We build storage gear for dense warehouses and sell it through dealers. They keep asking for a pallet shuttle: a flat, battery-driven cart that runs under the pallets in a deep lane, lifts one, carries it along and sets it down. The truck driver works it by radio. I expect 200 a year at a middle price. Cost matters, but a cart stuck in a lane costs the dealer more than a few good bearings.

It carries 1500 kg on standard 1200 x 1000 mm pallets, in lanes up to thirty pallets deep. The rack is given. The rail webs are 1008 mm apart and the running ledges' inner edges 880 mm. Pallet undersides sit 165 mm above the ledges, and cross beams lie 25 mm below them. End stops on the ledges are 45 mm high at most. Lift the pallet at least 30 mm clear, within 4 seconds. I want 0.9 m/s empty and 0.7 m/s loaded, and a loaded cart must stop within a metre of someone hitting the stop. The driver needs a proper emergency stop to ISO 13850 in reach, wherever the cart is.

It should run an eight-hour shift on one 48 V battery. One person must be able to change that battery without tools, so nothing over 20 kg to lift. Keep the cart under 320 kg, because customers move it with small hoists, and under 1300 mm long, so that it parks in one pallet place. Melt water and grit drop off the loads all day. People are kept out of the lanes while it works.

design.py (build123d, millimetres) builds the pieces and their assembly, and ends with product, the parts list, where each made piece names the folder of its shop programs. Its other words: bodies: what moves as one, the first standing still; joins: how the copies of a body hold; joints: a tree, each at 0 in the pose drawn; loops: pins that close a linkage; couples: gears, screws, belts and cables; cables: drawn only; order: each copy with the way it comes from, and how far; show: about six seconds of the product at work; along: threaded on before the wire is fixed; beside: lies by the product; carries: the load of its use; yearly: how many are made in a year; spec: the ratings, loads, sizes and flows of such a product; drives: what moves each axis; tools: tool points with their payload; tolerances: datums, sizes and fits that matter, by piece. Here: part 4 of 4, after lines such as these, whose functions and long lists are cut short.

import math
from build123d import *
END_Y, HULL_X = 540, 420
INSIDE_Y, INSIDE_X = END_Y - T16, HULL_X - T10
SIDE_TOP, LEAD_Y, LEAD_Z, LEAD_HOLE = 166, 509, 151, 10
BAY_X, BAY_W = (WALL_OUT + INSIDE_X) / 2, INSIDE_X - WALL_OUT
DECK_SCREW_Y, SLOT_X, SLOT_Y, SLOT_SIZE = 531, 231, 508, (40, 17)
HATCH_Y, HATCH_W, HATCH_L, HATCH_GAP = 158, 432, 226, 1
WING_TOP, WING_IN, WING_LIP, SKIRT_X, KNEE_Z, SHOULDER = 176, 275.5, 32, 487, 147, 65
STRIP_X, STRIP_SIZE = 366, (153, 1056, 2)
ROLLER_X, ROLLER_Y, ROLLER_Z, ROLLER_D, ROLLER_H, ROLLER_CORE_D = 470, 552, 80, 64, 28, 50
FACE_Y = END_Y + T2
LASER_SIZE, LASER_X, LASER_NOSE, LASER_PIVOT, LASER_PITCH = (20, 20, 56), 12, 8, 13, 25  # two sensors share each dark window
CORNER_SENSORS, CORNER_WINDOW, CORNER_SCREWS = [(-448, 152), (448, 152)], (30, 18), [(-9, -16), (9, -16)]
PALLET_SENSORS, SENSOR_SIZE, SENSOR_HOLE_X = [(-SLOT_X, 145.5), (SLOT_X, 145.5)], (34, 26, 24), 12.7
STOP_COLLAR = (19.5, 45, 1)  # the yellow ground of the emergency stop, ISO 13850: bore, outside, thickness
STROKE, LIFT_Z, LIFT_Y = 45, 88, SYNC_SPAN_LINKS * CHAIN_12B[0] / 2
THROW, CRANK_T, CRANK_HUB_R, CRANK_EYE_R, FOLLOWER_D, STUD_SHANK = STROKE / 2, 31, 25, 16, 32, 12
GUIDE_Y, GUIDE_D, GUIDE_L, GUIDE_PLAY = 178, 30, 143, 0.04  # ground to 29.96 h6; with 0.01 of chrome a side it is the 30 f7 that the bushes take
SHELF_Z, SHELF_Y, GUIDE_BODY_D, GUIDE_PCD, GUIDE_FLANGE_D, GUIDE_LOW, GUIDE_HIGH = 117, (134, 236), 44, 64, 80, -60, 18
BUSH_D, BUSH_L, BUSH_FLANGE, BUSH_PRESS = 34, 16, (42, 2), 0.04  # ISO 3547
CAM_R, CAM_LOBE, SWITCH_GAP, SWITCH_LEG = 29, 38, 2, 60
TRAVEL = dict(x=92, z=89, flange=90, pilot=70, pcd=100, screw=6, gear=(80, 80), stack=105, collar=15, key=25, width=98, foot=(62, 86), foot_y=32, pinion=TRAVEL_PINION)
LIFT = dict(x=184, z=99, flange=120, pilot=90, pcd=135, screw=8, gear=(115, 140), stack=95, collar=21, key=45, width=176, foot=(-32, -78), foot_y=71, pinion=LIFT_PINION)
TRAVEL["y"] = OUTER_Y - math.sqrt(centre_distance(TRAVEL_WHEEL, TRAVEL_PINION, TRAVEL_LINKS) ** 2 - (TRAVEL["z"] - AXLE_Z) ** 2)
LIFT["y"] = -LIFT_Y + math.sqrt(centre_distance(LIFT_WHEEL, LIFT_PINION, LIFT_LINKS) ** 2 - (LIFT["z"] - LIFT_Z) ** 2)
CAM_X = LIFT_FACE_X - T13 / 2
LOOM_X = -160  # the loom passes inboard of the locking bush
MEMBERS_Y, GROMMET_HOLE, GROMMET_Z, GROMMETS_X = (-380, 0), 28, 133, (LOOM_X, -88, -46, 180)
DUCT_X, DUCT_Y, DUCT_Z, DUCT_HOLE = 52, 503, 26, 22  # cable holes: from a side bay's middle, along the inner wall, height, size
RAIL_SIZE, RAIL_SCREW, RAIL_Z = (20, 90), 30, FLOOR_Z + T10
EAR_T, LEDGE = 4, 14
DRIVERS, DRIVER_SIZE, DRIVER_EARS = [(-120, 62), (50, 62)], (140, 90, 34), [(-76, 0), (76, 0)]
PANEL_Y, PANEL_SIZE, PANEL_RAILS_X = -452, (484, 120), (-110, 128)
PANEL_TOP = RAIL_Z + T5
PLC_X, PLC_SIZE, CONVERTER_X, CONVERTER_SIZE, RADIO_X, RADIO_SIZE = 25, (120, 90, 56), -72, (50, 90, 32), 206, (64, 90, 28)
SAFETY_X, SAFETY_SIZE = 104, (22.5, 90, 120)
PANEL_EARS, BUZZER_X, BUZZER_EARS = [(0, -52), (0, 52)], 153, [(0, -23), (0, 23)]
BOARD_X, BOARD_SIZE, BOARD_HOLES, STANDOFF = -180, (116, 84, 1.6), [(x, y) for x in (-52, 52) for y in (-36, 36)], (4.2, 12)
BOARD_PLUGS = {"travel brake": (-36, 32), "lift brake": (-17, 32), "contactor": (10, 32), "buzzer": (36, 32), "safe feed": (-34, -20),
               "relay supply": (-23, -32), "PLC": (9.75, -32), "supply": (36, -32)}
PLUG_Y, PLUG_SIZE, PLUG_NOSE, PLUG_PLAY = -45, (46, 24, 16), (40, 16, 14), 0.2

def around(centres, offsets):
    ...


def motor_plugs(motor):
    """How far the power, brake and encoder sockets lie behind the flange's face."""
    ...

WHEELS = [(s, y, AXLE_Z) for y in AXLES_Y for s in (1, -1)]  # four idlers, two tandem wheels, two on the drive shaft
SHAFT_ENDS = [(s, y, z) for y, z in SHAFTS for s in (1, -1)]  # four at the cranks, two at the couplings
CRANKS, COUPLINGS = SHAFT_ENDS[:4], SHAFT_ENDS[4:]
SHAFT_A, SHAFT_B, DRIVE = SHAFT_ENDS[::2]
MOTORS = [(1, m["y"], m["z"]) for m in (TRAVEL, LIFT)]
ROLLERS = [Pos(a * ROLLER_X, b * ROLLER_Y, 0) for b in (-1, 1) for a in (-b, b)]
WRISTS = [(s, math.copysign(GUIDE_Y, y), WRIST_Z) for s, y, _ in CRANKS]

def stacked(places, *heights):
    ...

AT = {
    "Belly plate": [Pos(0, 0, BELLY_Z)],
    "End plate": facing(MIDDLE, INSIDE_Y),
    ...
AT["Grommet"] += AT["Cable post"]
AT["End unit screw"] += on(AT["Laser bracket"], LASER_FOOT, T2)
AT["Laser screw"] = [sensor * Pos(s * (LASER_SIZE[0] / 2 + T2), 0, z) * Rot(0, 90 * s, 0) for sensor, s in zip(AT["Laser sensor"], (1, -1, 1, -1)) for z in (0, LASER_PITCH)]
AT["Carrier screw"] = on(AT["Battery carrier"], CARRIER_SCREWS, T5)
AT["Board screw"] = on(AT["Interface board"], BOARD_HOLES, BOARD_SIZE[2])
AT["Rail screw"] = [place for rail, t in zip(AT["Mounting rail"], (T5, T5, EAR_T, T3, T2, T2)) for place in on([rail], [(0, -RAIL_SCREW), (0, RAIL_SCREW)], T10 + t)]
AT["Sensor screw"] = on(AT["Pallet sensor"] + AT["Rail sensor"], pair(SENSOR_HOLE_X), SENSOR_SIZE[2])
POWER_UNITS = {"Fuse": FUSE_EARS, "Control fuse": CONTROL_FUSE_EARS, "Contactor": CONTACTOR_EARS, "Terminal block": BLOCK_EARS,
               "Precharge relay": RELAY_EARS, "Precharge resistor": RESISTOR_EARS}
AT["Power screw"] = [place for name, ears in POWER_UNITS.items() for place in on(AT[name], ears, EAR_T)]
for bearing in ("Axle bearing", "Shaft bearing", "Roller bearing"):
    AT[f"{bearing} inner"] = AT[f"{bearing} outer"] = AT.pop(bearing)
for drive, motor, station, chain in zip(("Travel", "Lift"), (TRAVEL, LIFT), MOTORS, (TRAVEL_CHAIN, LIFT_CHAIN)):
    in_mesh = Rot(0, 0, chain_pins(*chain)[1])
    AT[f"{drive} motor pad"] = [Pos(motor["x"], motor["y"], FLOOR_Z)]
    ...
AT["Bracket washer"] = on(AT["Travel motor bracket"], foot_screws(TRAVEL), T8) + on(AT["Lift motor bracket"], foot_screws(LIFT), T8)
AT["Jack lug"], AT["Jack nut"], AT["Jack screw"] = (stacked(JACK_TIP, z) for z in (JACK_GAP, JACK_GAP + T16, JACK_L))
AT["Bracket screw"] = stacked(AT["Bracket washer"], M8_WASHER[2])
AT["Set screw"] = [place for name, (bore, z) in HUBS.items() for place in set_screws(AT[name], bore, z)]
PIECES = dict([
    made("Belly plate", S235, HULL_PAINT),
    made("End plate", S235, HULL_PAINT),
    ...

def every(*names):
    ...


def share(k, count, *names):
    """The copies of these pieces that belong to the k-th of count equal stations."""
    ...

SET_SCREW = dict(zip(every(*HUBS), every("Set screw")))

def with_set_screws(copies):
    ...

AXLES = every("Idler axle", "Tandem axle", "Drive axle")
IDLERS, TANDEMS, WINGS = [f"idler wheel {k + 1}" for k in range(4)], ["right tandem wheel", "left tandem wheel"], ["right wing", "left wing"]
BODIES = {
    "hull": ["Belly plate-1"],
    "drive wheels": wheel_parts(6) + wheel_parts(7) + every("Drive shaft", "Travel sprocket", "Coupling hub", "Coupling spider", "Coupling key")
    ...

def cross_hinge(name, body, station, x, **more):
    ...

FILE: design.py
JOINTS = [
    cross_hinge("travel", "drive wheels", DRIVE, 0),
    *[cross_hinge(name, name, station, HULL_X) for name, station in zip(IDLERS + TANDEMS, WHEELS)],
    cross_hinge("travel motor", "travel pinion", MOTORS[0], TRAVEL["x"]),
    cross_hinge("lift", "crankshaft A", SHAFT_A, 0, range=[0, 180]),  # ended by the two lift switches; an overrun only passes dead centre
    cross_hinge("crankshaft B", "crankshaft B", SHAFT_B, 0),
    cross_hinge("lift motor", "lift pinion", MOTORS[1], LIFT["x"]),
    *[{"name": name, "type": "slide", "on": "hull", "moves": name, "at": [s * BAY_X, -GUIDE_Y, SHELF_Z], "axis": [0, 0, 1], "range": [0, STROKE]} for name, s in zip(WINGS, (1, -1))],
    *[{"name": f"guide roller {k + 1}", "type": "hinge", "on": "hull", "moves": f"guide roller {k + 1}", "at": list(place.position), "axis": [0, 0, 1]}
      for k, place in enumerate(stacked(ROLLERS, ROLLER_Z + ROLLER_H / 2))],
]


def joined(name, others, how):
    """Each copy of a piece to its share of the others."""
    copies = every(name)
    return [[copy, others[k * len(others) // len(copies)], how] for k, copy in enumerate(copies)]


# Tabs, tenons and jig holes place the hull's pieces. It is welded on flanged mandrels, bolted into its bored seats, which keep the walls
# in line and square; the roller and lifting lugs are welded over gauge blocks.
# Welds are MAG fillets, stitched on long seams; their beads are not drawn
# The steel-to-steel threads of wheels, drives, lift and wings have medium thread locker, which is no join here
JOINS = [
    *[[copy, "Belly plate-1", "weld"] for copy in every("End plate", "Side plate", "Inner wall", "Cross member", "Guide bracket", "Foot", "Mounting rail",
                                                      "Travel motor pad", "Lift motor pad", "Battery tray", "Cable post")],
    *[[wall, end, "weld"] for wall in every("Side plate", "Inner wall") for end in every("End plate")],
    *[[member, wall, "weld"] for member in every("Cross member") for wall in every("Inner wall")],
    *[[bracket, wall, "weld"] for k, bracket in enumerate(every("Guide bracket")) for wall in share(k % 2, 2, "Side plate", "Inner wall")],
    ["Travel motor pad-1", "End plate-2", "weld"],
    *[["Lift motor pad-1", copy, "weld"] for copy in every("Cross member", "Jack lug")],
    *joined("Foot", every("End plate"), "weld"),
    *joined("Roller lug", every("End plate"), "weld"),
    *joined("Lifting lug", every("End plate"), "weld"),
    *joined("Wing rib", every("Wing"), "weld"),
    *joined("Wing lug", every("Wing"), "weld"),
    ["Hatch frame-1", "Deck-1", "weld"],
    *joined("Grip strip", every("Wing"), "glue"),
    *joined("Hatch seal", every("Hatch"), "glue"),
    *joined("Sensor window", every("Deck"), "glue"),
    *joined("Wheel tyre", every("Wheel core"), "overmould"),
    *joined("Bumper", every("Bumper strip"), "overmould"),
    *joined("Roller tyre", every("Roller core"), "overmould"),
    *joined("Axle bearing inner", AXLES, "press"),
    *joined("Shaft bearing inner", every("Lift shaft A", "Lift shaft B", "Drive shaft"), "press"),
    *joined("Standoff", every("Control plate"), "press"),  # self-clinching
    *joined("Roller bearing outer", every("Roller core"), "press"),
    *joined("Guide bush", every("Guide housing"), "press"),
    *joined("Crank", every("Lift shaft A", "Lift shaft B"), "clamp"),
    *[["Locking bush-1", copy, "clamp"] for copy in every("Lift shaft A", "Timing sprocket")],
    *joined("Wrist circlip", every("Wrist pin"), "snap"),
    ["Battery-1", "Battery tray-1", "rests"],  # the cassette's 17 kg keep it in its well and on its plug
]

# ---------------------------------------------------------------- Order of assembly

ABOVE, BELOW, FROM_A, FROM_B = [0, 0, 1], [0, 0, -1], [0, -1, 0], [0, 1, 0]


def put(copies, way=None, travel=200):
    return {"put": [copies] if isinstance(copies, str) else copies, **({"from": way, "travel": travel} if way else {})}


def lowered(copies, x=0, y=0):
    """Lowered into the hull beside its place, then pushed home."""
    return {**put(copies), "path": [[x, y, 0], [0, 0, 200]]}


def group(name, *steps):
    return {"group": name, "steps": list(steps)}


def keyed(hub, s):
    """A hub slides onto its key, and its set screw goes down on the key."""
    screw = SET_SCREW[hub]
    return put(hub, [s, 0, 0], 130), put(screw, list(AT["Set screw"][every("Set screw").index(screw)].z_axis.direction), 70)


def rings(bearing, number):
    return [f"{bearing} inner-{number}", f"{bearing} outer-{number}"]


def hull_steps():
    yield put("Belly plate-1")
    yield put(every("Mounting rail", "Travel motor pad", "Lift motor pad", "Battery tray", "Cable post"), ABOVE)
    for name in ("Jack lug", "Inner wall", "Cross member"):
        yield put(every(name), ABOVE)
    for k, s in enumerate((1, -1)):
        yield put(every("Guide bracket")[k::2], [s, 0, 0])
        yield put(share(k, 2, "Side plate"), [s, 0, 0])
    for k, way in enumerate((FROM_A, FROM_B)):
        yield put(share(k, 2, "End plate"), way)
        yield put(share(k, 2, "Roller lug", "Lifting lug"), way)
    yield put(every("Foot"), BELOW)


def electric_steps():
    yield lowered(every("Grommet")[:-2], y=20)
    yield lowered(every("Grommet")[-2:] + every("Wall grommet"), -20)
    for k, s in enumerate((1, -1)):
        yield lowered(share(k, 2, "Bracket grommet"), y=-20 * s)
        yield lowered(share(k, 2, "Lead grommet"), -20 * s)
    yield lowered(every("Servo driver"), y=-10)
    yield lowered(every("Driver screw"), y=-50)
    yield lowered(every(*POWER_UNITS), -6, 30)
    yield lowered(every("Power screw"), y=55)
    yield group("controls", put("Control plate-1"), put(every("Standoff"), BELOW), put(every("Interface board", "PLC", "Safety relay", "Converter", "Radio receiver", "Buzzer"), ABOVE),
                put(every("Board screw", "Control screw"), ABOVE))
    yield put("Display-1", FROM_A, 60)
    yield lowered("Display clamp-1", y=25)
    yield lowered(every("Display nut"), y=25)
    yield lowered("Sensor hub-1", y=-25)
    yield lowered(every("End unit screw")[:2], y=-40)
    yield put("@controls", ABOVE)
    yield put("Battery plug-1", ABOVE)
    yield put(every("Rail screw")[:6], ABOVE)
    for k, bracket in enumerate(AT["Laser bracket"]):
        cheek, inward = list(bracket.x_axis.direction), bracket.z_axis.direction.Y
        yield group(f"laser {k + 1}", put(f"Laser sensor-{k + 1}"), put(f"Laser bracket-{k + 1}", cheek, 30), put(share(k, 4, "Laser screw"), cheek, 40))
        yield lowered(f"@laser {k + 1}", y=20 * inward)
        yield lowered(share(k + 1, 5, "End unit screw"), y=20 * inward)
    for k, s in enumerate((1, -1)):
        yield lowered(share(k, 2, "Corner sensor", "Pallet sensor"), y=20 * s)
        yield lowered(share(k, 2, "Corner sensor screw") + share(k, 3, "Sensor screw"), y=35 * s)
        yield put(share(k, 2, "Rail sensor"), [s, 0, 0])
        yield put(share(4 + k, 6, "Sensor screw"), [s, 0, 0])
    yield group("lift switches", put("Switch bracket-1"),
                *[step for k, way in enumerate((FROM_A, FROM_B)) for step in (
                    put(f"Lift switch-{k + 1}", way), put(f"Lift switch nut-{2 * k + 1}", way), lowered(f"Lift switch nut-{2 * k + 2}", y=-25 * way[1]))])
    yield put("@lift switches", ABOVE)
    yield put(every("Rail screw")[6:8], ABOVE)


def drive_steps():
    yield group("jack", put("Jack screw-1"), put("Jack nut-1", FROM_B, 40))
    yield lowered("@jack", y=-30)
    for k, drive in enumerate(("Travel", "Lift")):
        yield group(f"{drive} drive", put(f"{drive} motor bracket-1"), put(every(f"{drive} gearmotor", f"{drive} gearmotor shaft"), [-1, 0, 0]),
                    put(every(f"{drive} gearmotor screw"), [-1, 0, 0], 360), *keyed(f"{drive} pinion-1", 1))
        yield put(f"@{drive} drive", ABOVE)
        yield put(share(k, 2, "Bracket washer"), ABOVE)
        yield put(share(k, 2, "Bracket screw"), ABOVE)
    # Each shaft is built on the bench, its bearings pressed on by their inner rings, and is lowered into the gaps of the inner walls.
    hubs = [("Sprocket key-1", "Lift sprocket-1", "Lift spacer-1"), ("Locking bush-1", "Timing sprocket-1", "Sync spacer-1"), ("Sprocket key-2", "Switch cam-1", "Lift spacer-2"),
            ("Sync key-1", "Sync sprocket-1", "Sync spacer-2"), ("Travel key-1", "Travel sprocket-1", "Travel spacer-1")]
    for k, (shaft, aside) in enumerate((("Lift shaft A-1", 0), ("Lift shaft B-1", 0), ("Drive shaft-1", 18))):
        steps, ends = [put(shaft)], list(zip((1, -1), hubs[2 * k:]))
        for s, (key, hub, spacer) in ends:
            steps += [put(key, ABOVE if hub in SET_SCREW else [s, 0, 0]), put(hub, [s, 0, 0], 240), put(spacer, [s, 0, 0], 240)]
        steps += [put(rings("Shaft bearing", 2 * k + n), [s, 0, 0], 80) for n, s in ((1, 1), (2, -1))]
        yield group(f"built {shaft}", *steps, put([SET_SCREW[hub] for _, (_, hub, _) in ends if hub in SET_SCREW], ABOVE))
        yield lowered(f"@built {shaft}", aside) if aside else put(f"@built {shaft}", ABOVE)
    for k, ((s, _, _), housing) in enumerate(zip(SHAFT_ENDS, every("Shaft housing", "Drive housing"))):
        yield lowered(housing, 72 * s)
        yield lowered(share(k, 6, "Shaft housing screw"), 72 * s)
    for k, (s, _, _) in enumerate(CRANKS):
        n = k + 1
        yield {**put(f"Shaft end key-{n}"), "path": [[0, 0, 5], [10 * s, 0, 0], [0, 0, 200]]}
        yield group(f"crank {n}", put(f"Crank-{n}"), put(share(k, 4, "Follower stud", "Follower roller"), [s, 0, 0], 40))
        yield lowered(f"@crank {n}", 40 * s)
        yield put(f"Crank screw-{n}", ABOVE)
    for k, (s, _, _) in enumerate(COUPLINGS):
        hub = f"Coupling hub-{2 * k + 1}"
        yield put(f"Coupling key-{2 * k + 1}", ABOVE)
        yield lowered(hub, 32 * s)
        yield put(SET_SCREW[hub], ABOVE)
        yield lowered(f"Coupling spider-{k + 1}", 20 * s)
    yield put("Tension shoe-1", ABOVE)
    for name in ("Shoe washer", "Shoe screw"):
        yield {**put(every(name)), "path": [[-32, 0, 0], [0, -35, 0], [0, 0, 200]]}
    # Each chain is threaded open and closed by its connecting link, with all four cranks down. The shafts are timed with the locking bush loose:
    # the cranks' flats are levelled, the shoe draws the sync chain taut, and then the bush is tightened. The same takes out the lag of a worn chain.
    for chain in every("Travel chain", "Lift chain", "Sync chain"):
        yield {**put(chain), "in_place": "threaded"}
    yield put(every("Chain guard"), ABOVE)
    yield put(every("Rail screw")[8:], ABOVE)


def wheel_steps():
    for k, (s, _, _) in enumerate(WHEELS):
        n, outside, inside = k + 1, [s, 0, 0], [-s, 0, 0]
        steps = [put(AXLES[k]), put(rings("Axle bearing", 2 * n), inside, 130), put(f"Axle spacer-{n}", inside, 130), put(f"Axle housing-{n}", inside, 130),
                 put(rings("Axle bearing", 2 * n - 1), inside, 90), put(f"Circlip-{n}", inside, 70)]
        if k >= 4:
            steps += [put(f"Tandem key-{n - 4}", ABOVE), *keyed(f"Tandem sprocket-{n - 4}", -s)]
        if k >= 6:
            steps += [put(f"Coupling key-{2 * (n - 6)}", ABOVE), *keyed(f"Coupling hub-{2 * (n - 6)}", -s)]
        yield group(f"axle {n}", *steps)
        yield put(f"@axle {n}", outside)
        yield put(share(k, 8, "Axle housing screw"), outside, 100)
        yield put(f"Wheel key-{n}", ABOVE)
        yield group(f"wheel {n}", put(f"Wheel core-{n}"), {**put(f"Wheel tyre-{n}"), "in_place": "poured"})
        for copies in (f"@wheel {n}", f"Wheel cap-{n}", share(k, 8, "Wheel cap screw")):
            yield put(copies, outside, 70)
    for chain in every("Tandem chain"):
        yield {**put(chain), "in_place": "threaded"}
    for k, place in enumerate(ROLLERS):
        n, way = k + 1, FROM_A if place.position.Y < 0 else FROM_B
        yield group(f"roller {n}", put(f"Roller core-{n}"), {**put(f"Roller tyre-{n}"), "in_place": "poured"}, put(rings("Roller bearing", 2 * n - 1), BELOW, 30),
                    put(f"Roller spacer-{n}", ABOVE, 30), put(rings("Roller bearing", 2 * n), ABOVE, 30))
        yield put(f"@roller {n}", way, 80)
        yield put(share(k, 4, "Roller washer"), way, 80)
        yield put(f"Roller pin-{n}", BELOW, 140)
        yield put(f"Roller nut-{n}", ABOVE, 80)


def lift_steps():
    for k, (s, _, _) in enumerate(CRANKS):
        n = k + 1
        yield group(f"guide {n}", put(f"Guide housing-{n}"), put(f"Guide bush-{2 * n - 1}", ABOVE, 40), put(f"Guide bush-{2 * n}", BELOW, 40))
        yield put(f"@guide {n}", ABOVE)
        yield put(share(k, 4, "Guide screw"), BELOW, 140)  # torqued through the belly plate once the wing is on, and its pins have set the housings
        yield lowered(f"Lift block-{n}", 18 * s)
        yield put(f"Wing pad-{n}", ABOVE)
        yield put(share(k, 4, "Block screw"), ABOVE, 50)


def wrist_steps(n):
    """On the bench: the greased wrist pin goes in through the lip, the lug, the guide pin's head, the spacer and the rib."""
    s = WRISTS[n - 1][0]
    return [put(f"Guide pin-{n}", BELOW), put(f"Wrist spacer-{n}", BELOW), put(f"Wrist pin-{n}", [-s, 0, 0], 130),
            {**put(f"Wrist circlip-{n}"), "path": [[15 * s, 0, 0], [0, 0, -200]]}, put(f"Wrist plug-{n}", [-s, 0, 0], 20)]


def cover_steps():
    yield group("panel A", put("Fascia A-1"), put("Stop collar-1", FROM_A, 60), put(every("Stop button A", "Start button", "Reset button", "Main switch"), FROM_A, 60), put("Antenna-1", FROM_A, 60),
                put(every("Main switch screw"), FROM_A, 40), put(every("Button nut")[:3] + every("Antenna nut", "Main switch nut"), FROM_B, 60))
    yield group("panel B", put("Fascia B-1"), put("Stop collar-2", FROM_B, 60), put("Stop button B-1", FROM_B, 60), put("Button nut-4", FROM_A, 60))
    for k, way in enumerate((FROM_A, FROM_B)):
        yield put(("@panel A", "@panel B")[k], way, 80)
        yield put(share(k, 2, "Fascia screw", "Buffer"), way, 80)
        for n in (2 * k + 1, 2 * k + 2):
            yield group(f"bumper {n}", put(f"Bumper strip-{n}"), put(f"Bumper-{n}", way, 30))
            yield put(f"@bumper {n}", way, 80)
        yield put(share(k, 2, "Bumper screw"), way, 80)
        yield group(f"wing {k + 1}", put(f"Wing-{k + 1}"), put(share(k, 2, "Wing rib", "Wing lug"), BELOW), put(f"Grip strip-{k + 1}", ABOVE, 40),
                    *wrist_steps(k + 1), *wrist_steps(k + 3))
        yield put(f"@wing {k + 1}", ABOVE)
        yield lowered(share(k, 2, "Wing screw"), 36 * way[1])
        yield lowered(share(k, 2, "Lip plug"), 12 * way[1])
    yield group("deck", put("Deck-1"), put("Hatch frame-1", BELOW, 50), put(every("Sensor window"), BELOW, 50))
    yield group("cassette", put("Battery-1"), *[put(every(name), ABOVE, 40) for name in ("Battery carrier", "Carrier screw", "Hatch", "Hatch seal", "Hatch screw", "Handle", "Handle screw")])
    for copies in ("@deck", every("Deck screw"), "@cassette"):
        yield put(copies, ABOVE)
    yield put(every("Handset", "Handset stop button"), [-1, 0, 0])


# ---------------------------------------------------------------- Cables


def cable(d, colour, *corners):
    """A cable of the hull along these corners, each bent to a radius of 3.2 diameters."""
    corners = [Vector(c) for c in corners]
    ways = [(b - a).normalized() for a, b in zip(corners, corners[1:])]
    through = [(corners[0], ways[0])]
    for corner, a, b in zip(corners[1:], ways, ways[1:]):
        lead = 3.2 * d * max(math.tan(math.radians(a.get_angle(b)) / 2), 0.4)
        through += [(corner - a * lead, a), (corner + b * lead, b)]
    through.append((corners[-1], ways[-1]))
    return {"d": d, "finish": f"{colour} rubber", "through": [["hull", list(point), list(way)] for point, way in through]}


def board_lead(plug, rise):
    x, y = around([(BOARD_X, PANEL_Y)], [BOARD_PLUGS[plug]])[0]
    return (x, y, RAIL_Z + STANDOFF[1] + BOARD_SIZE[2] + 1), (x, y, rise)


def safety_lead(terminal, rise):
    """Comes down onto the safety relay: its inputs lie toward end A, its supply and contacts toward end B."""
    x, y = around([(SAFETY_X, PANEL_Y)], [SAFETY_TERMINALS[terminal]])[0]
    return (x, y, rise), (x, y, PANEL_TOP + SAFETY_SIZE[2] - LEDGE)


def loom(lead, y, z=None):
    """A point on a lead's lane through the loom's grommets, or plumb under it."""
    u, v = LOOM_LANES[lead]
    return LOOM_X + u, y, z or GROMMET_Z + v


def corner_lead(s, y):
    """Dips under the wing's lip."""
    return (s * (CORNER_SENSORS[1][0] - 14), y, LEAD_Z), (s * 370, y, LEAD_Z), (s * 310, y, 112), (s * 245, y, 112), (s * 200, y, 131)


def laser_point(k, y, z):
    return tuple((AT["Laser sensor"][k] * Pos(0, y, z)).position)


def pallet_lead(s, y):
    return s * (SLOT_X - SENSOR_SIZE[0] / 2), y, 156


DRIVER_TOP, PLC_TOP, CONVERTER_TOP = DRIVERS[0][1] + DRIVER_SIZE[1] / 2, PANEL_TOP + PLC_SIZE[2], PANEL_TOP + CONVERTER_SIZE[2]
PLC_LEDGE, PLC_LEFT, RADIO_TOP = PLC_TOP - LEDGE, PLC_X - PLC_SIZE[0] / 2, PANEL_TOP + RADIO_SIZE[2]
TRAVEL_POWER, TRAVEL_BRAKE, TRAVEL_ENCODER = (TRAVEL["x"] - back for back in motor_plugs(TRAVEL))
LIFT_POWER, LIFT_BRAKE, LIFT_ENCODER = (LIFT["x"] - back for back in motor_plugs(LIFT))
TRAVEL_SOCKETS, LIFT_SOCKETS, BUTTON_BACK, SWITCH_BACK, HUB_X = TRAVEL["y"] - 15, LIFT["y"] + 15, FACE_Y - 34, FACE_Y - 26, 30
OUTER_DUCT, INNER_DUCT, SWITCH_TAIL = BAY_X + DUCT_X, BAY_X - DUCT_X, CAM_LOBE + SWITCH_GAP + 48
PLUG_FACE, PLUG_LEAD_Z, LASER_BACK = HATCH_Y + PLUG_Y - PLUG_SIZE[1] / 2, RAIL_Z + PLUG_SIZE[2] / 2, LASER_SIZE[2] - LASER_PIVOT - LASER_NOSE
LOOM_LANES = {"STO": (-7.5, -2), "main switch": (-2, -7), "CAN": (6, -4), "mirror": (0, 0), "contactor": (6, 4), "travel brake": (-6, 4), "lift brake": (0, 8.5)}
SAFETY_TERMINALS = {"stop A": (3, -29), "stop B": (-3, -29), "radio stop": (0, -34.5), "reset": (3, -40), "mirror": (-3, -40),
                    "supply": (-3, 29), "safe feed": (3, 34), "STO": (3, 41), "signal": (-3, 39)}
RADIO_STOP_AT = (RADIO_X - 21, PANEL_Y + SAFETY_TERMINALS["radio stop"][1])

# 48 V, 50 A: battery > plug > fuse > contactor > terminal block > a pair of leads to each servo driver, all 10 mm2 (travel 14 A, 35 peak; lift 12 A, 21 peak; never together).
# The precharge relay and its 22 ohm fill the drivers' capacitors from the control fuse, with 2.4 A at most; the PLC closes the contactor when they are within 4 V of the pack.
# 48 V, 5 A: fuse > control fuse > terminal block > main switch with breaker > converter.
# 24 V, 5 A: converter > interface board > buzzer; > PLC, which feeds radio, display and sensors, 0.85 A; and > safety relay, 0.15 A with the STO inputs.
# 24 V safe, 1.1 A: the safety relay's first contact > interface board > contactor coil 0.2 A, two brakes 0.4 A each, precharge relay.
# Each motor and encoder goes to its own driver; the PLC commands both over CAN. The sensors of end B, the right rail sensor and the
# lift switches reach the PLC's inputs through the sensor hub, the others directly.
# The emergency stops are the three red mushrooms on yellow: the operator's on the handset, and the cart's own at both ends.
# The receiver holds its two stop contacts shut only while it hears the handset with its mushroom released.
# The stop has two channels, each through one contact of button A, button B and the receiver, wired straight to the safety relay. It feeds them with opposite poles, so that a short
# between them, or to the supply, trips it. Its first contact opens the safe 24 V, and its second and third one STO input each of both drivers; those leads carry no
# lasting 24 V. It stays off until the reset button is pressed and let go while the contactor's mirror contact is shut. The PLC only reads its signal contact.
# The receiver's reset contact lies parallel to the reset button, so that the handset's key resets a cart that stands deep in a lane.
# The pack's BMS reports charge and temperature over CAN. The cassette is charged out of the cart, on a charger's stand with the same plug.
# The loom is tied at each grommet and post, and each lead ends in its unit's plug or terminal; ties and plugs are not drawn
CABLES = [
    cable(6, "red", *[(x, y, PLUG_LEAD_Z) for x, y in ((12, PLUG_FACE), (12, 56), (172, 56), (172, 16))], (172, 16, 57)),  # battery plug to fuse
    cable(6, "black", *[(x, y, PLUG_LEAD_Z) for x, y in ((-12, PLUG_FACE), (-12, 66), (-62, 66), (-62, 26))], (-62, 26, 52)),  # battery plug to terminal block
    cable(5, "purple", (0, PLUG_FACE, PLUG_LEAD_Z), (0, 52, PLUG_LEAD_Z), (0, 52, 140), (-46, 52, 140), (-46, -16, 140), (20, -16, 140), (20, -16, DRIVER_TOP)),  # CAN, BMS to travel driver
    cable(6, "red", (120, 16, 70), (68, 16, 70)),  # fuse to contactor
    cable(6, "red", (12, 16, 70), (-40, 16, 70)),  # contactor to terminal block
    cable(6, "red", (132, 16, 57), (132, 16, 30), (110, 16, 30)),  # fuse to control fuse
    cable(3, "red", (80, 16, 30), (-50, 16, 30), (-50, 16, 52)),  # control fuse to terminal block
    cable(3, "red", (-100, 16, 57), (-135, 16, 57)),  # terminal block to precharge relay
    cable(3, "red", (-140, 10, 65), (-140, 10, 92)),  # relay to resistor
    cable(3, "red", (-130, 10, 92), (-130, 10, 80), (-100, 10, 80)),  # resistor to the drivers' pole of the terminal block
    cable(3, "black", (12, 42, 50), (-150, 42, 50), (-150, 30, 50)),  # the relay's coil, on from the contactor's lead
    *[cable(6, colour, (x, 26, 88), (x, 26, 135), (x, -28, 135), (x, -28, DRIVER_TOP)) for colour, x in (("red", -92), ("black", -84))],  # to the lift driver
    *[cable(6, colour, (x, 26, 88), (x, 26, 132), (x, y, 132), (x + 54, y, 132), (x + 54, y, DRIVER_TOP)) for colour, x, y in (("red", -50, -30), ("black", -42, -22))],  # to the travel driver
    cable(4, "yellow", *safety_lead("STO", 163)[::-1], (60, -406.5, 163), (-40, -406.5, 163), (-110, -406.5, 131), loom("STO", -406.5), loom("STO", -24), loom("STO", -24, DRIVER_TOP)),  # STO, to the lift driver
    cable(4, "yellow", (-50, -20, 92), (-20, -20, 92)),  # and on to the travel driver
    cable(5, "black", (-100, 26, 72), loom("main switch", 26, 72), loom("main switch", 26), loom("main switch", -411), (-106, -411, 126), (-106, -480, 115),
          (-106, -SWITCH_BACK, 115)),  # both poles to the main switch
    cable(5, "black", (-96, -SWITCH_BACK, 113), (-96, -493, 113), (-91, -493, CONVERTER_TOP)),  # main switch to converter
    cable(4, "black", (-91, -478, CONVERTER_TOP), (-91, -478, 80), *board_lead("supply", 80)[::-1]),  # converter to board
    cable(6, "grey", *board_lead("PLC", 92), (-24, -484, 92), (-24, -484, PLC_LEDGE)),  # supply and five outputs
    cable(8, "orange", (LIFT_POWER, -24, DRIVER_TOP), (LIFT_POWER, -24, 147), (LIFT_POWER, LIFT_SOCKETS, 147)),  # lift motor
    cable(5, "green", (LIFT_ENCODER, -24, DRIVER_TOP), (LIFT_ENCODER, -24, 148), (LIFT_ENCODER, LIFT_SOCKETS, 148)),  # lift encoder
    cable(4, "black", *board_lead("lift brake", 60), loom("lift brake", -426, 115), loom("lift brake", -426), loom("lift brake", -95), (LIFT_BRAKE, -95, 141.5), (LIFT_BRAKE, LIFT_SOCKETS, 147)),
    cable(9, "orange", (100, -28, DRIVER_TOP), (100, -28, 137), (183, -28, 137), (183, 20, 137), (200, 65, 137), (200, 260, 137), (TRAVEL_POWER, 260, 137),
          (TRAVEL_POWER, TRAVEL_SOCKETS, 137)),  # travel motor
    cable(5, "green", (113, -22, DRIVER_TOP), (113, -22, 128), (176, -22, 128), (176, 20, 128), (190, 65, 128), (190, 253, 128), (-120, 253, 128), (TRAVEL_ENCODER, 320, 128),
          (TRAVEL_ENCODER, TRAVEL_SOCKETS, 135)),  # travel encoder
    cable(4, "black", *board_lead("travel brake", 60), loom("travel brake", -418, 115), loom("travel brake", -418), loom("travel brake", 25), (-192, 65, 137), (-192, 235, 137), (-184, 252, 137),
          (-184, 285, 137), (TRAVEL_BRAKE, 315, 137), (TRAVEL_BRAKE, TRAVEL_SOCKETS, 137)),
    cable(5, "black", *board_lead("contactor", 60), loom("contactor", -420, 105), loom("contactor", -420), loom("contactor", 40), loom("contactor", 40, 94), (12, 40, 94)),
    cable(3, "yellow", *safety_lead("mirror", 152)[::-1], (62, -492, 152), (62, -396, 133), loom("mirror", -396), loom("mirror", 46), loom("mirror", 46, 86), (-30, 46, 86),
          (12, 40, 86)),  # the contactor's mirror contact, in series with the reset button
    cable(5, "purple", (-26, -414, PLC_LEDGE), (-26, -414, 95), (-60, -401.5, 129), loom("CAN", -401.5), loom("CAN", -24), loom("CAN", -24, DRIVER_TOP)),  # CAN, PLC to lift driver
    cable(5, "purple", (-50, -20, 78), (-20, -20, 78)),  # and on to the travel driver
    cable(4, "yellow", (133, -BUTTON_BACK - STOP_COLLAR[2], 87), (133, -481, 87), (133, -481, 158), *safety_lead("stop A", 158)),
    cable(4, "yellow", (-169, BUTTON_BACK + STOP_COLLAR[2], 87), (-169, 488, 87), (-169, 499, 29), (4 - OUTER_DUCT, 499, 29), (4 - OUTER_DUCT, -260, 29), (-315, -400, 29), (-315, -466, 84),
          (74, -466, 84), (74, -481, 158), *safety_lead("stop B", 158)),
    cable(5, "yellow", (*RADIO_STOP_AT, RADIO_TOP), (*RADIO_STOP_AT, 158), *safety_lead("radio stop", 158)),  # six cores: both stop channels and the reset
    cable(3, "yellow", (205, -BUTTON_BACK, 87), (205, -492, 87), (205, -492, 156), *safety_lead("reset", 156)),
    cable(4, "red", *board_lead("relay supply", 72), (-180, -442, 86), (74, -442, 86), (74, -423, 156), *safety_lead("supply", 156)),
    cable(4, "yellow", *board_lead("safe feed", 96), (-190, -433, 96), (54, -433, 96), (54, -418, 162), *safety_lead("safe feed", 162)),
    cable(3, "grey", (77, -413, PLC_LEDGE), (77, -413, 153), *safety_lead("signal", 153)),
    cable(3, "grey", (169, -BUTTON_BACK, 87), (169, -492, 87), (169, -492, 60), (125, -503, 60), (70, -503, 60), (70, -503, 88), (70, -483, 88), (70, -483, PLC_LEDGE)),  # start button
    cable(3, "black", *board_lead("buzzer", 62), (-120, -396, 62), (BUZZER_X, -396, 62), (BUZZER_X, -443, 62), (BUZZER_X, -443, PANEL_TOP + 20)),
    cable(4, "grey", (185, -416, RADIO_TOP), (185, -416, 90), (140, -401, 90), (80, -401, 90), (45, -414, 90), (45, -414, PLC_LEDGE)),  # radio receiver
    cable(3, "black", (303, 14 - FACE_Y, 82), (303, -470, 82), (RADIO_X, -470, 82), (RADIO_X, -470, RADIO_TOP)),  # antenna
    cable(4, "grey", (0, -0.5 - INSIDE_Y, 57), (0, PANEL_Y - PLC_SIZE[1] / 2, 57)),  # display
    *[cable(4, "grey", (x, y, z), laser_point(k, 0, LASER_BACK + 20), (x, y + 20, PLC_TOP)) for k in (0, 1) for x, y, z in [laser_point(k, 0, LASER_BACK)]],  # lasers A
    *[cable(4, "grey", (x, y, z), (x, y, 78)) for k in (2, 3) for x, y, z in [laser_point(k, -LASER_SIZE[1] / 2, 9)]],  # lasers B
    *[cable(4, "grey", pallet_lead(s, -LEAD_Y), (s * 9, -LEAD_Y, 156), (s * 9, -417, 156), (s * 9, -417, PLC_LEDGE)) for s in (1, -1)],
    *[cable(4, "grey", *corner_lead(s, -LEAD_Y), (s * 40, -LEAD_Y, 131), (s * 40, -470, 131), (s * 18, -421, 131), (s * 18, -421, PLC_LEDGE)) for s in (1, -1)],
    *[cable(4, "grey", pallet_lead(s, LEAD_Y), (s * 58, LEAD_Y, 156), (s * 58, LEAD_Y, 71), (s * HUB_X, LEAD_Y, 71)) for s in (1, -1)],
    *[cable(4, "grey", *corner_lead(s, LEAD_Y), (s * 72, LEAD_Y, 131), (s * 72, LEAD_Y, 62), (s * HUB_X, LEAD_Y, 62)) for s in (1, -1)],
    cable(4, "grey", (HULL_X, 0, 83), (OUTER_DUCT, 0, 83), (OUTER_DUCT, 60, DUCT_Z), (OUTER_DUCT, DUCT_Y, DUCT_Z), (HUB_X, DUCT_Y, DUCT_Z)),  # right rail sensor
    cable(4, "grey", (-HULL_X, 0, 83), (-INNER_DUCT, 0, 83), (-INNER_DUCT, -60, DUCT_Z), (-INNER_DUCT, -390, DUCT_Z), (-INNER_DUCT, -436, 70), (PLC_LEFT, -436, 70)),  # left rail sensor
    cable(4, "grey", (CAM_X, LIFT_Y + SWITCH_TAIL, LIFT_Z), (CAM_X, 402, LIFT_Z), (CAM_X, 402, 36), (CAM_X, 500, 36), (HUB_X, 500, 36)),  # lift up
    cable(4, "grey", (CAM_X, LIFT_Y - SWITCH_TAIL, LIFT_Z), (CAM_X, 190, LIFT_Z), (243, 190, 45), (243, 510, 45), (HUB_X, 510, 45)),  # lift down
    cable(8, "grey", (-HUB_X, 506, 26), (-OUTER_DUCT - 3, 506, 24), (-OUTER_DUCT - 3, -260, 24), (-330, -400, 24), (-330, -460, 63), (PLC_LEFT, -460, 63)),  # sensor hub to PLC
]

WHEEL_TURN = 720

product = {
    "name": "Two-way pallet shuttle",
    "yearly": 200,
    "pieces": PIECES,
    "bodies": {name: with_set_screws(copies) for name, copies in BODIES.items()},
    "joins": JOINS,
    "joints": JOINTS,
    "loops": [{"between": [WINGS[s < 0], "crankshaft A" if y < 0 else "crankshaft B"], "type": "slot", "at": [s * BAY_X, y, z - THROW], "axis": [1, 0, 0], "along": [0, 1, 0]}
              for s, y, z in CRANKS],
    "couples": [
        {"follows": "travel motor", "drive": "travel", "between": ["Travel pinion-1", "Travel sprocket-1"], "belt": "Travel chain-1"},
        *[{"follows": name, "drive": "travel", "between": [f"Tandem sprocket-{k + 1}", f"Tandem sprocket-{k + 3}"], "belt": f"Tandem chain-{k + 1}"} for k, name in enumerate(TANDEMS)],
        {"follows": "lift motor", "drive": "lift", "between": ["Lift pinion-1", "Lift sprocket-1"], "belt": "Lift chain-1"},
        {"follows": "crankshaft B", "drive": "lift", "between": ["Sync sprocket-1", "Timing sprocket-1"], "belt": "Sync chain-1"},
    ],
    # Travel: 1.9 N m x 16 x 18/15 x 0.92, 1.0 m/s; the PLC holds it to 0.7 unless the wings are down. Lift: 1.6 N m x 150 x 22/11 x 0.85, 3 s a stroke. Each brake holds 3.2 N m at its motor.
    "drives": [
        {"joint": "travel", "by": ["Travel gearmotor-1", "Travel gearmotor shaft-1"], "rated": 33, "peak": 80, "speed": 920, "brake": True},
        {"joint": "lift", "by": ["Lift gearmotor-1", "Lift gearmotor shaft-1"], "rated": 400, "peak": 700, "speed": 60, "brake": True},
    ],
    "tools": [{"on": f"Wing-{k + 1}", "at": [s * STRIP_X, 0, WING_TOP], "payload_kg": 750} for k, s in enumerate((1, -1))],
    "carries": [{"on": every("Grip strip"), "newtons": 14715}],
    "tolerances": {
        "Guide pin": {"general": "ISO 2768-mK", "features": [{"at": [(GUIDE_D - GUIDE_PLAY) / 2, 0, -GUIDE_L / 2], "size": "h6", "ra": 0.2}]},
        "Guide housing": {"general": "ISO 2768-mK", "features": [{"at": [BUSH_D / 2, 0, 0], "size": "H7"}]},
        "together": [["Wing lug", "Wing rib"]],
    },
    "cables": CABLES,
    "beside": every("Handset", "Handset stop button"),
    "order": [*hull_steps(), *electric_steps(), *drive_steps(), *lift_steps(), *wheel_steps(), *cover_steps()],
    "show": [
        {"move": dict.fromkeys(["travel", *IDLERS], WHEEL_TURN), "seconds": 1.5},
        {"move": {"lift": 180}, "seconds": 3},
        {"move": dict.fromkeys(["travel", *IDLERS], 0), "seconds": 1.5},
        {"move": {"lift": 0}, "seconds": 3},
    ],
    "spec": {"grams": 286000, "size": [1004, 1172, 178], "volts": 48, "watts": 170, "run_hours": 8},
}
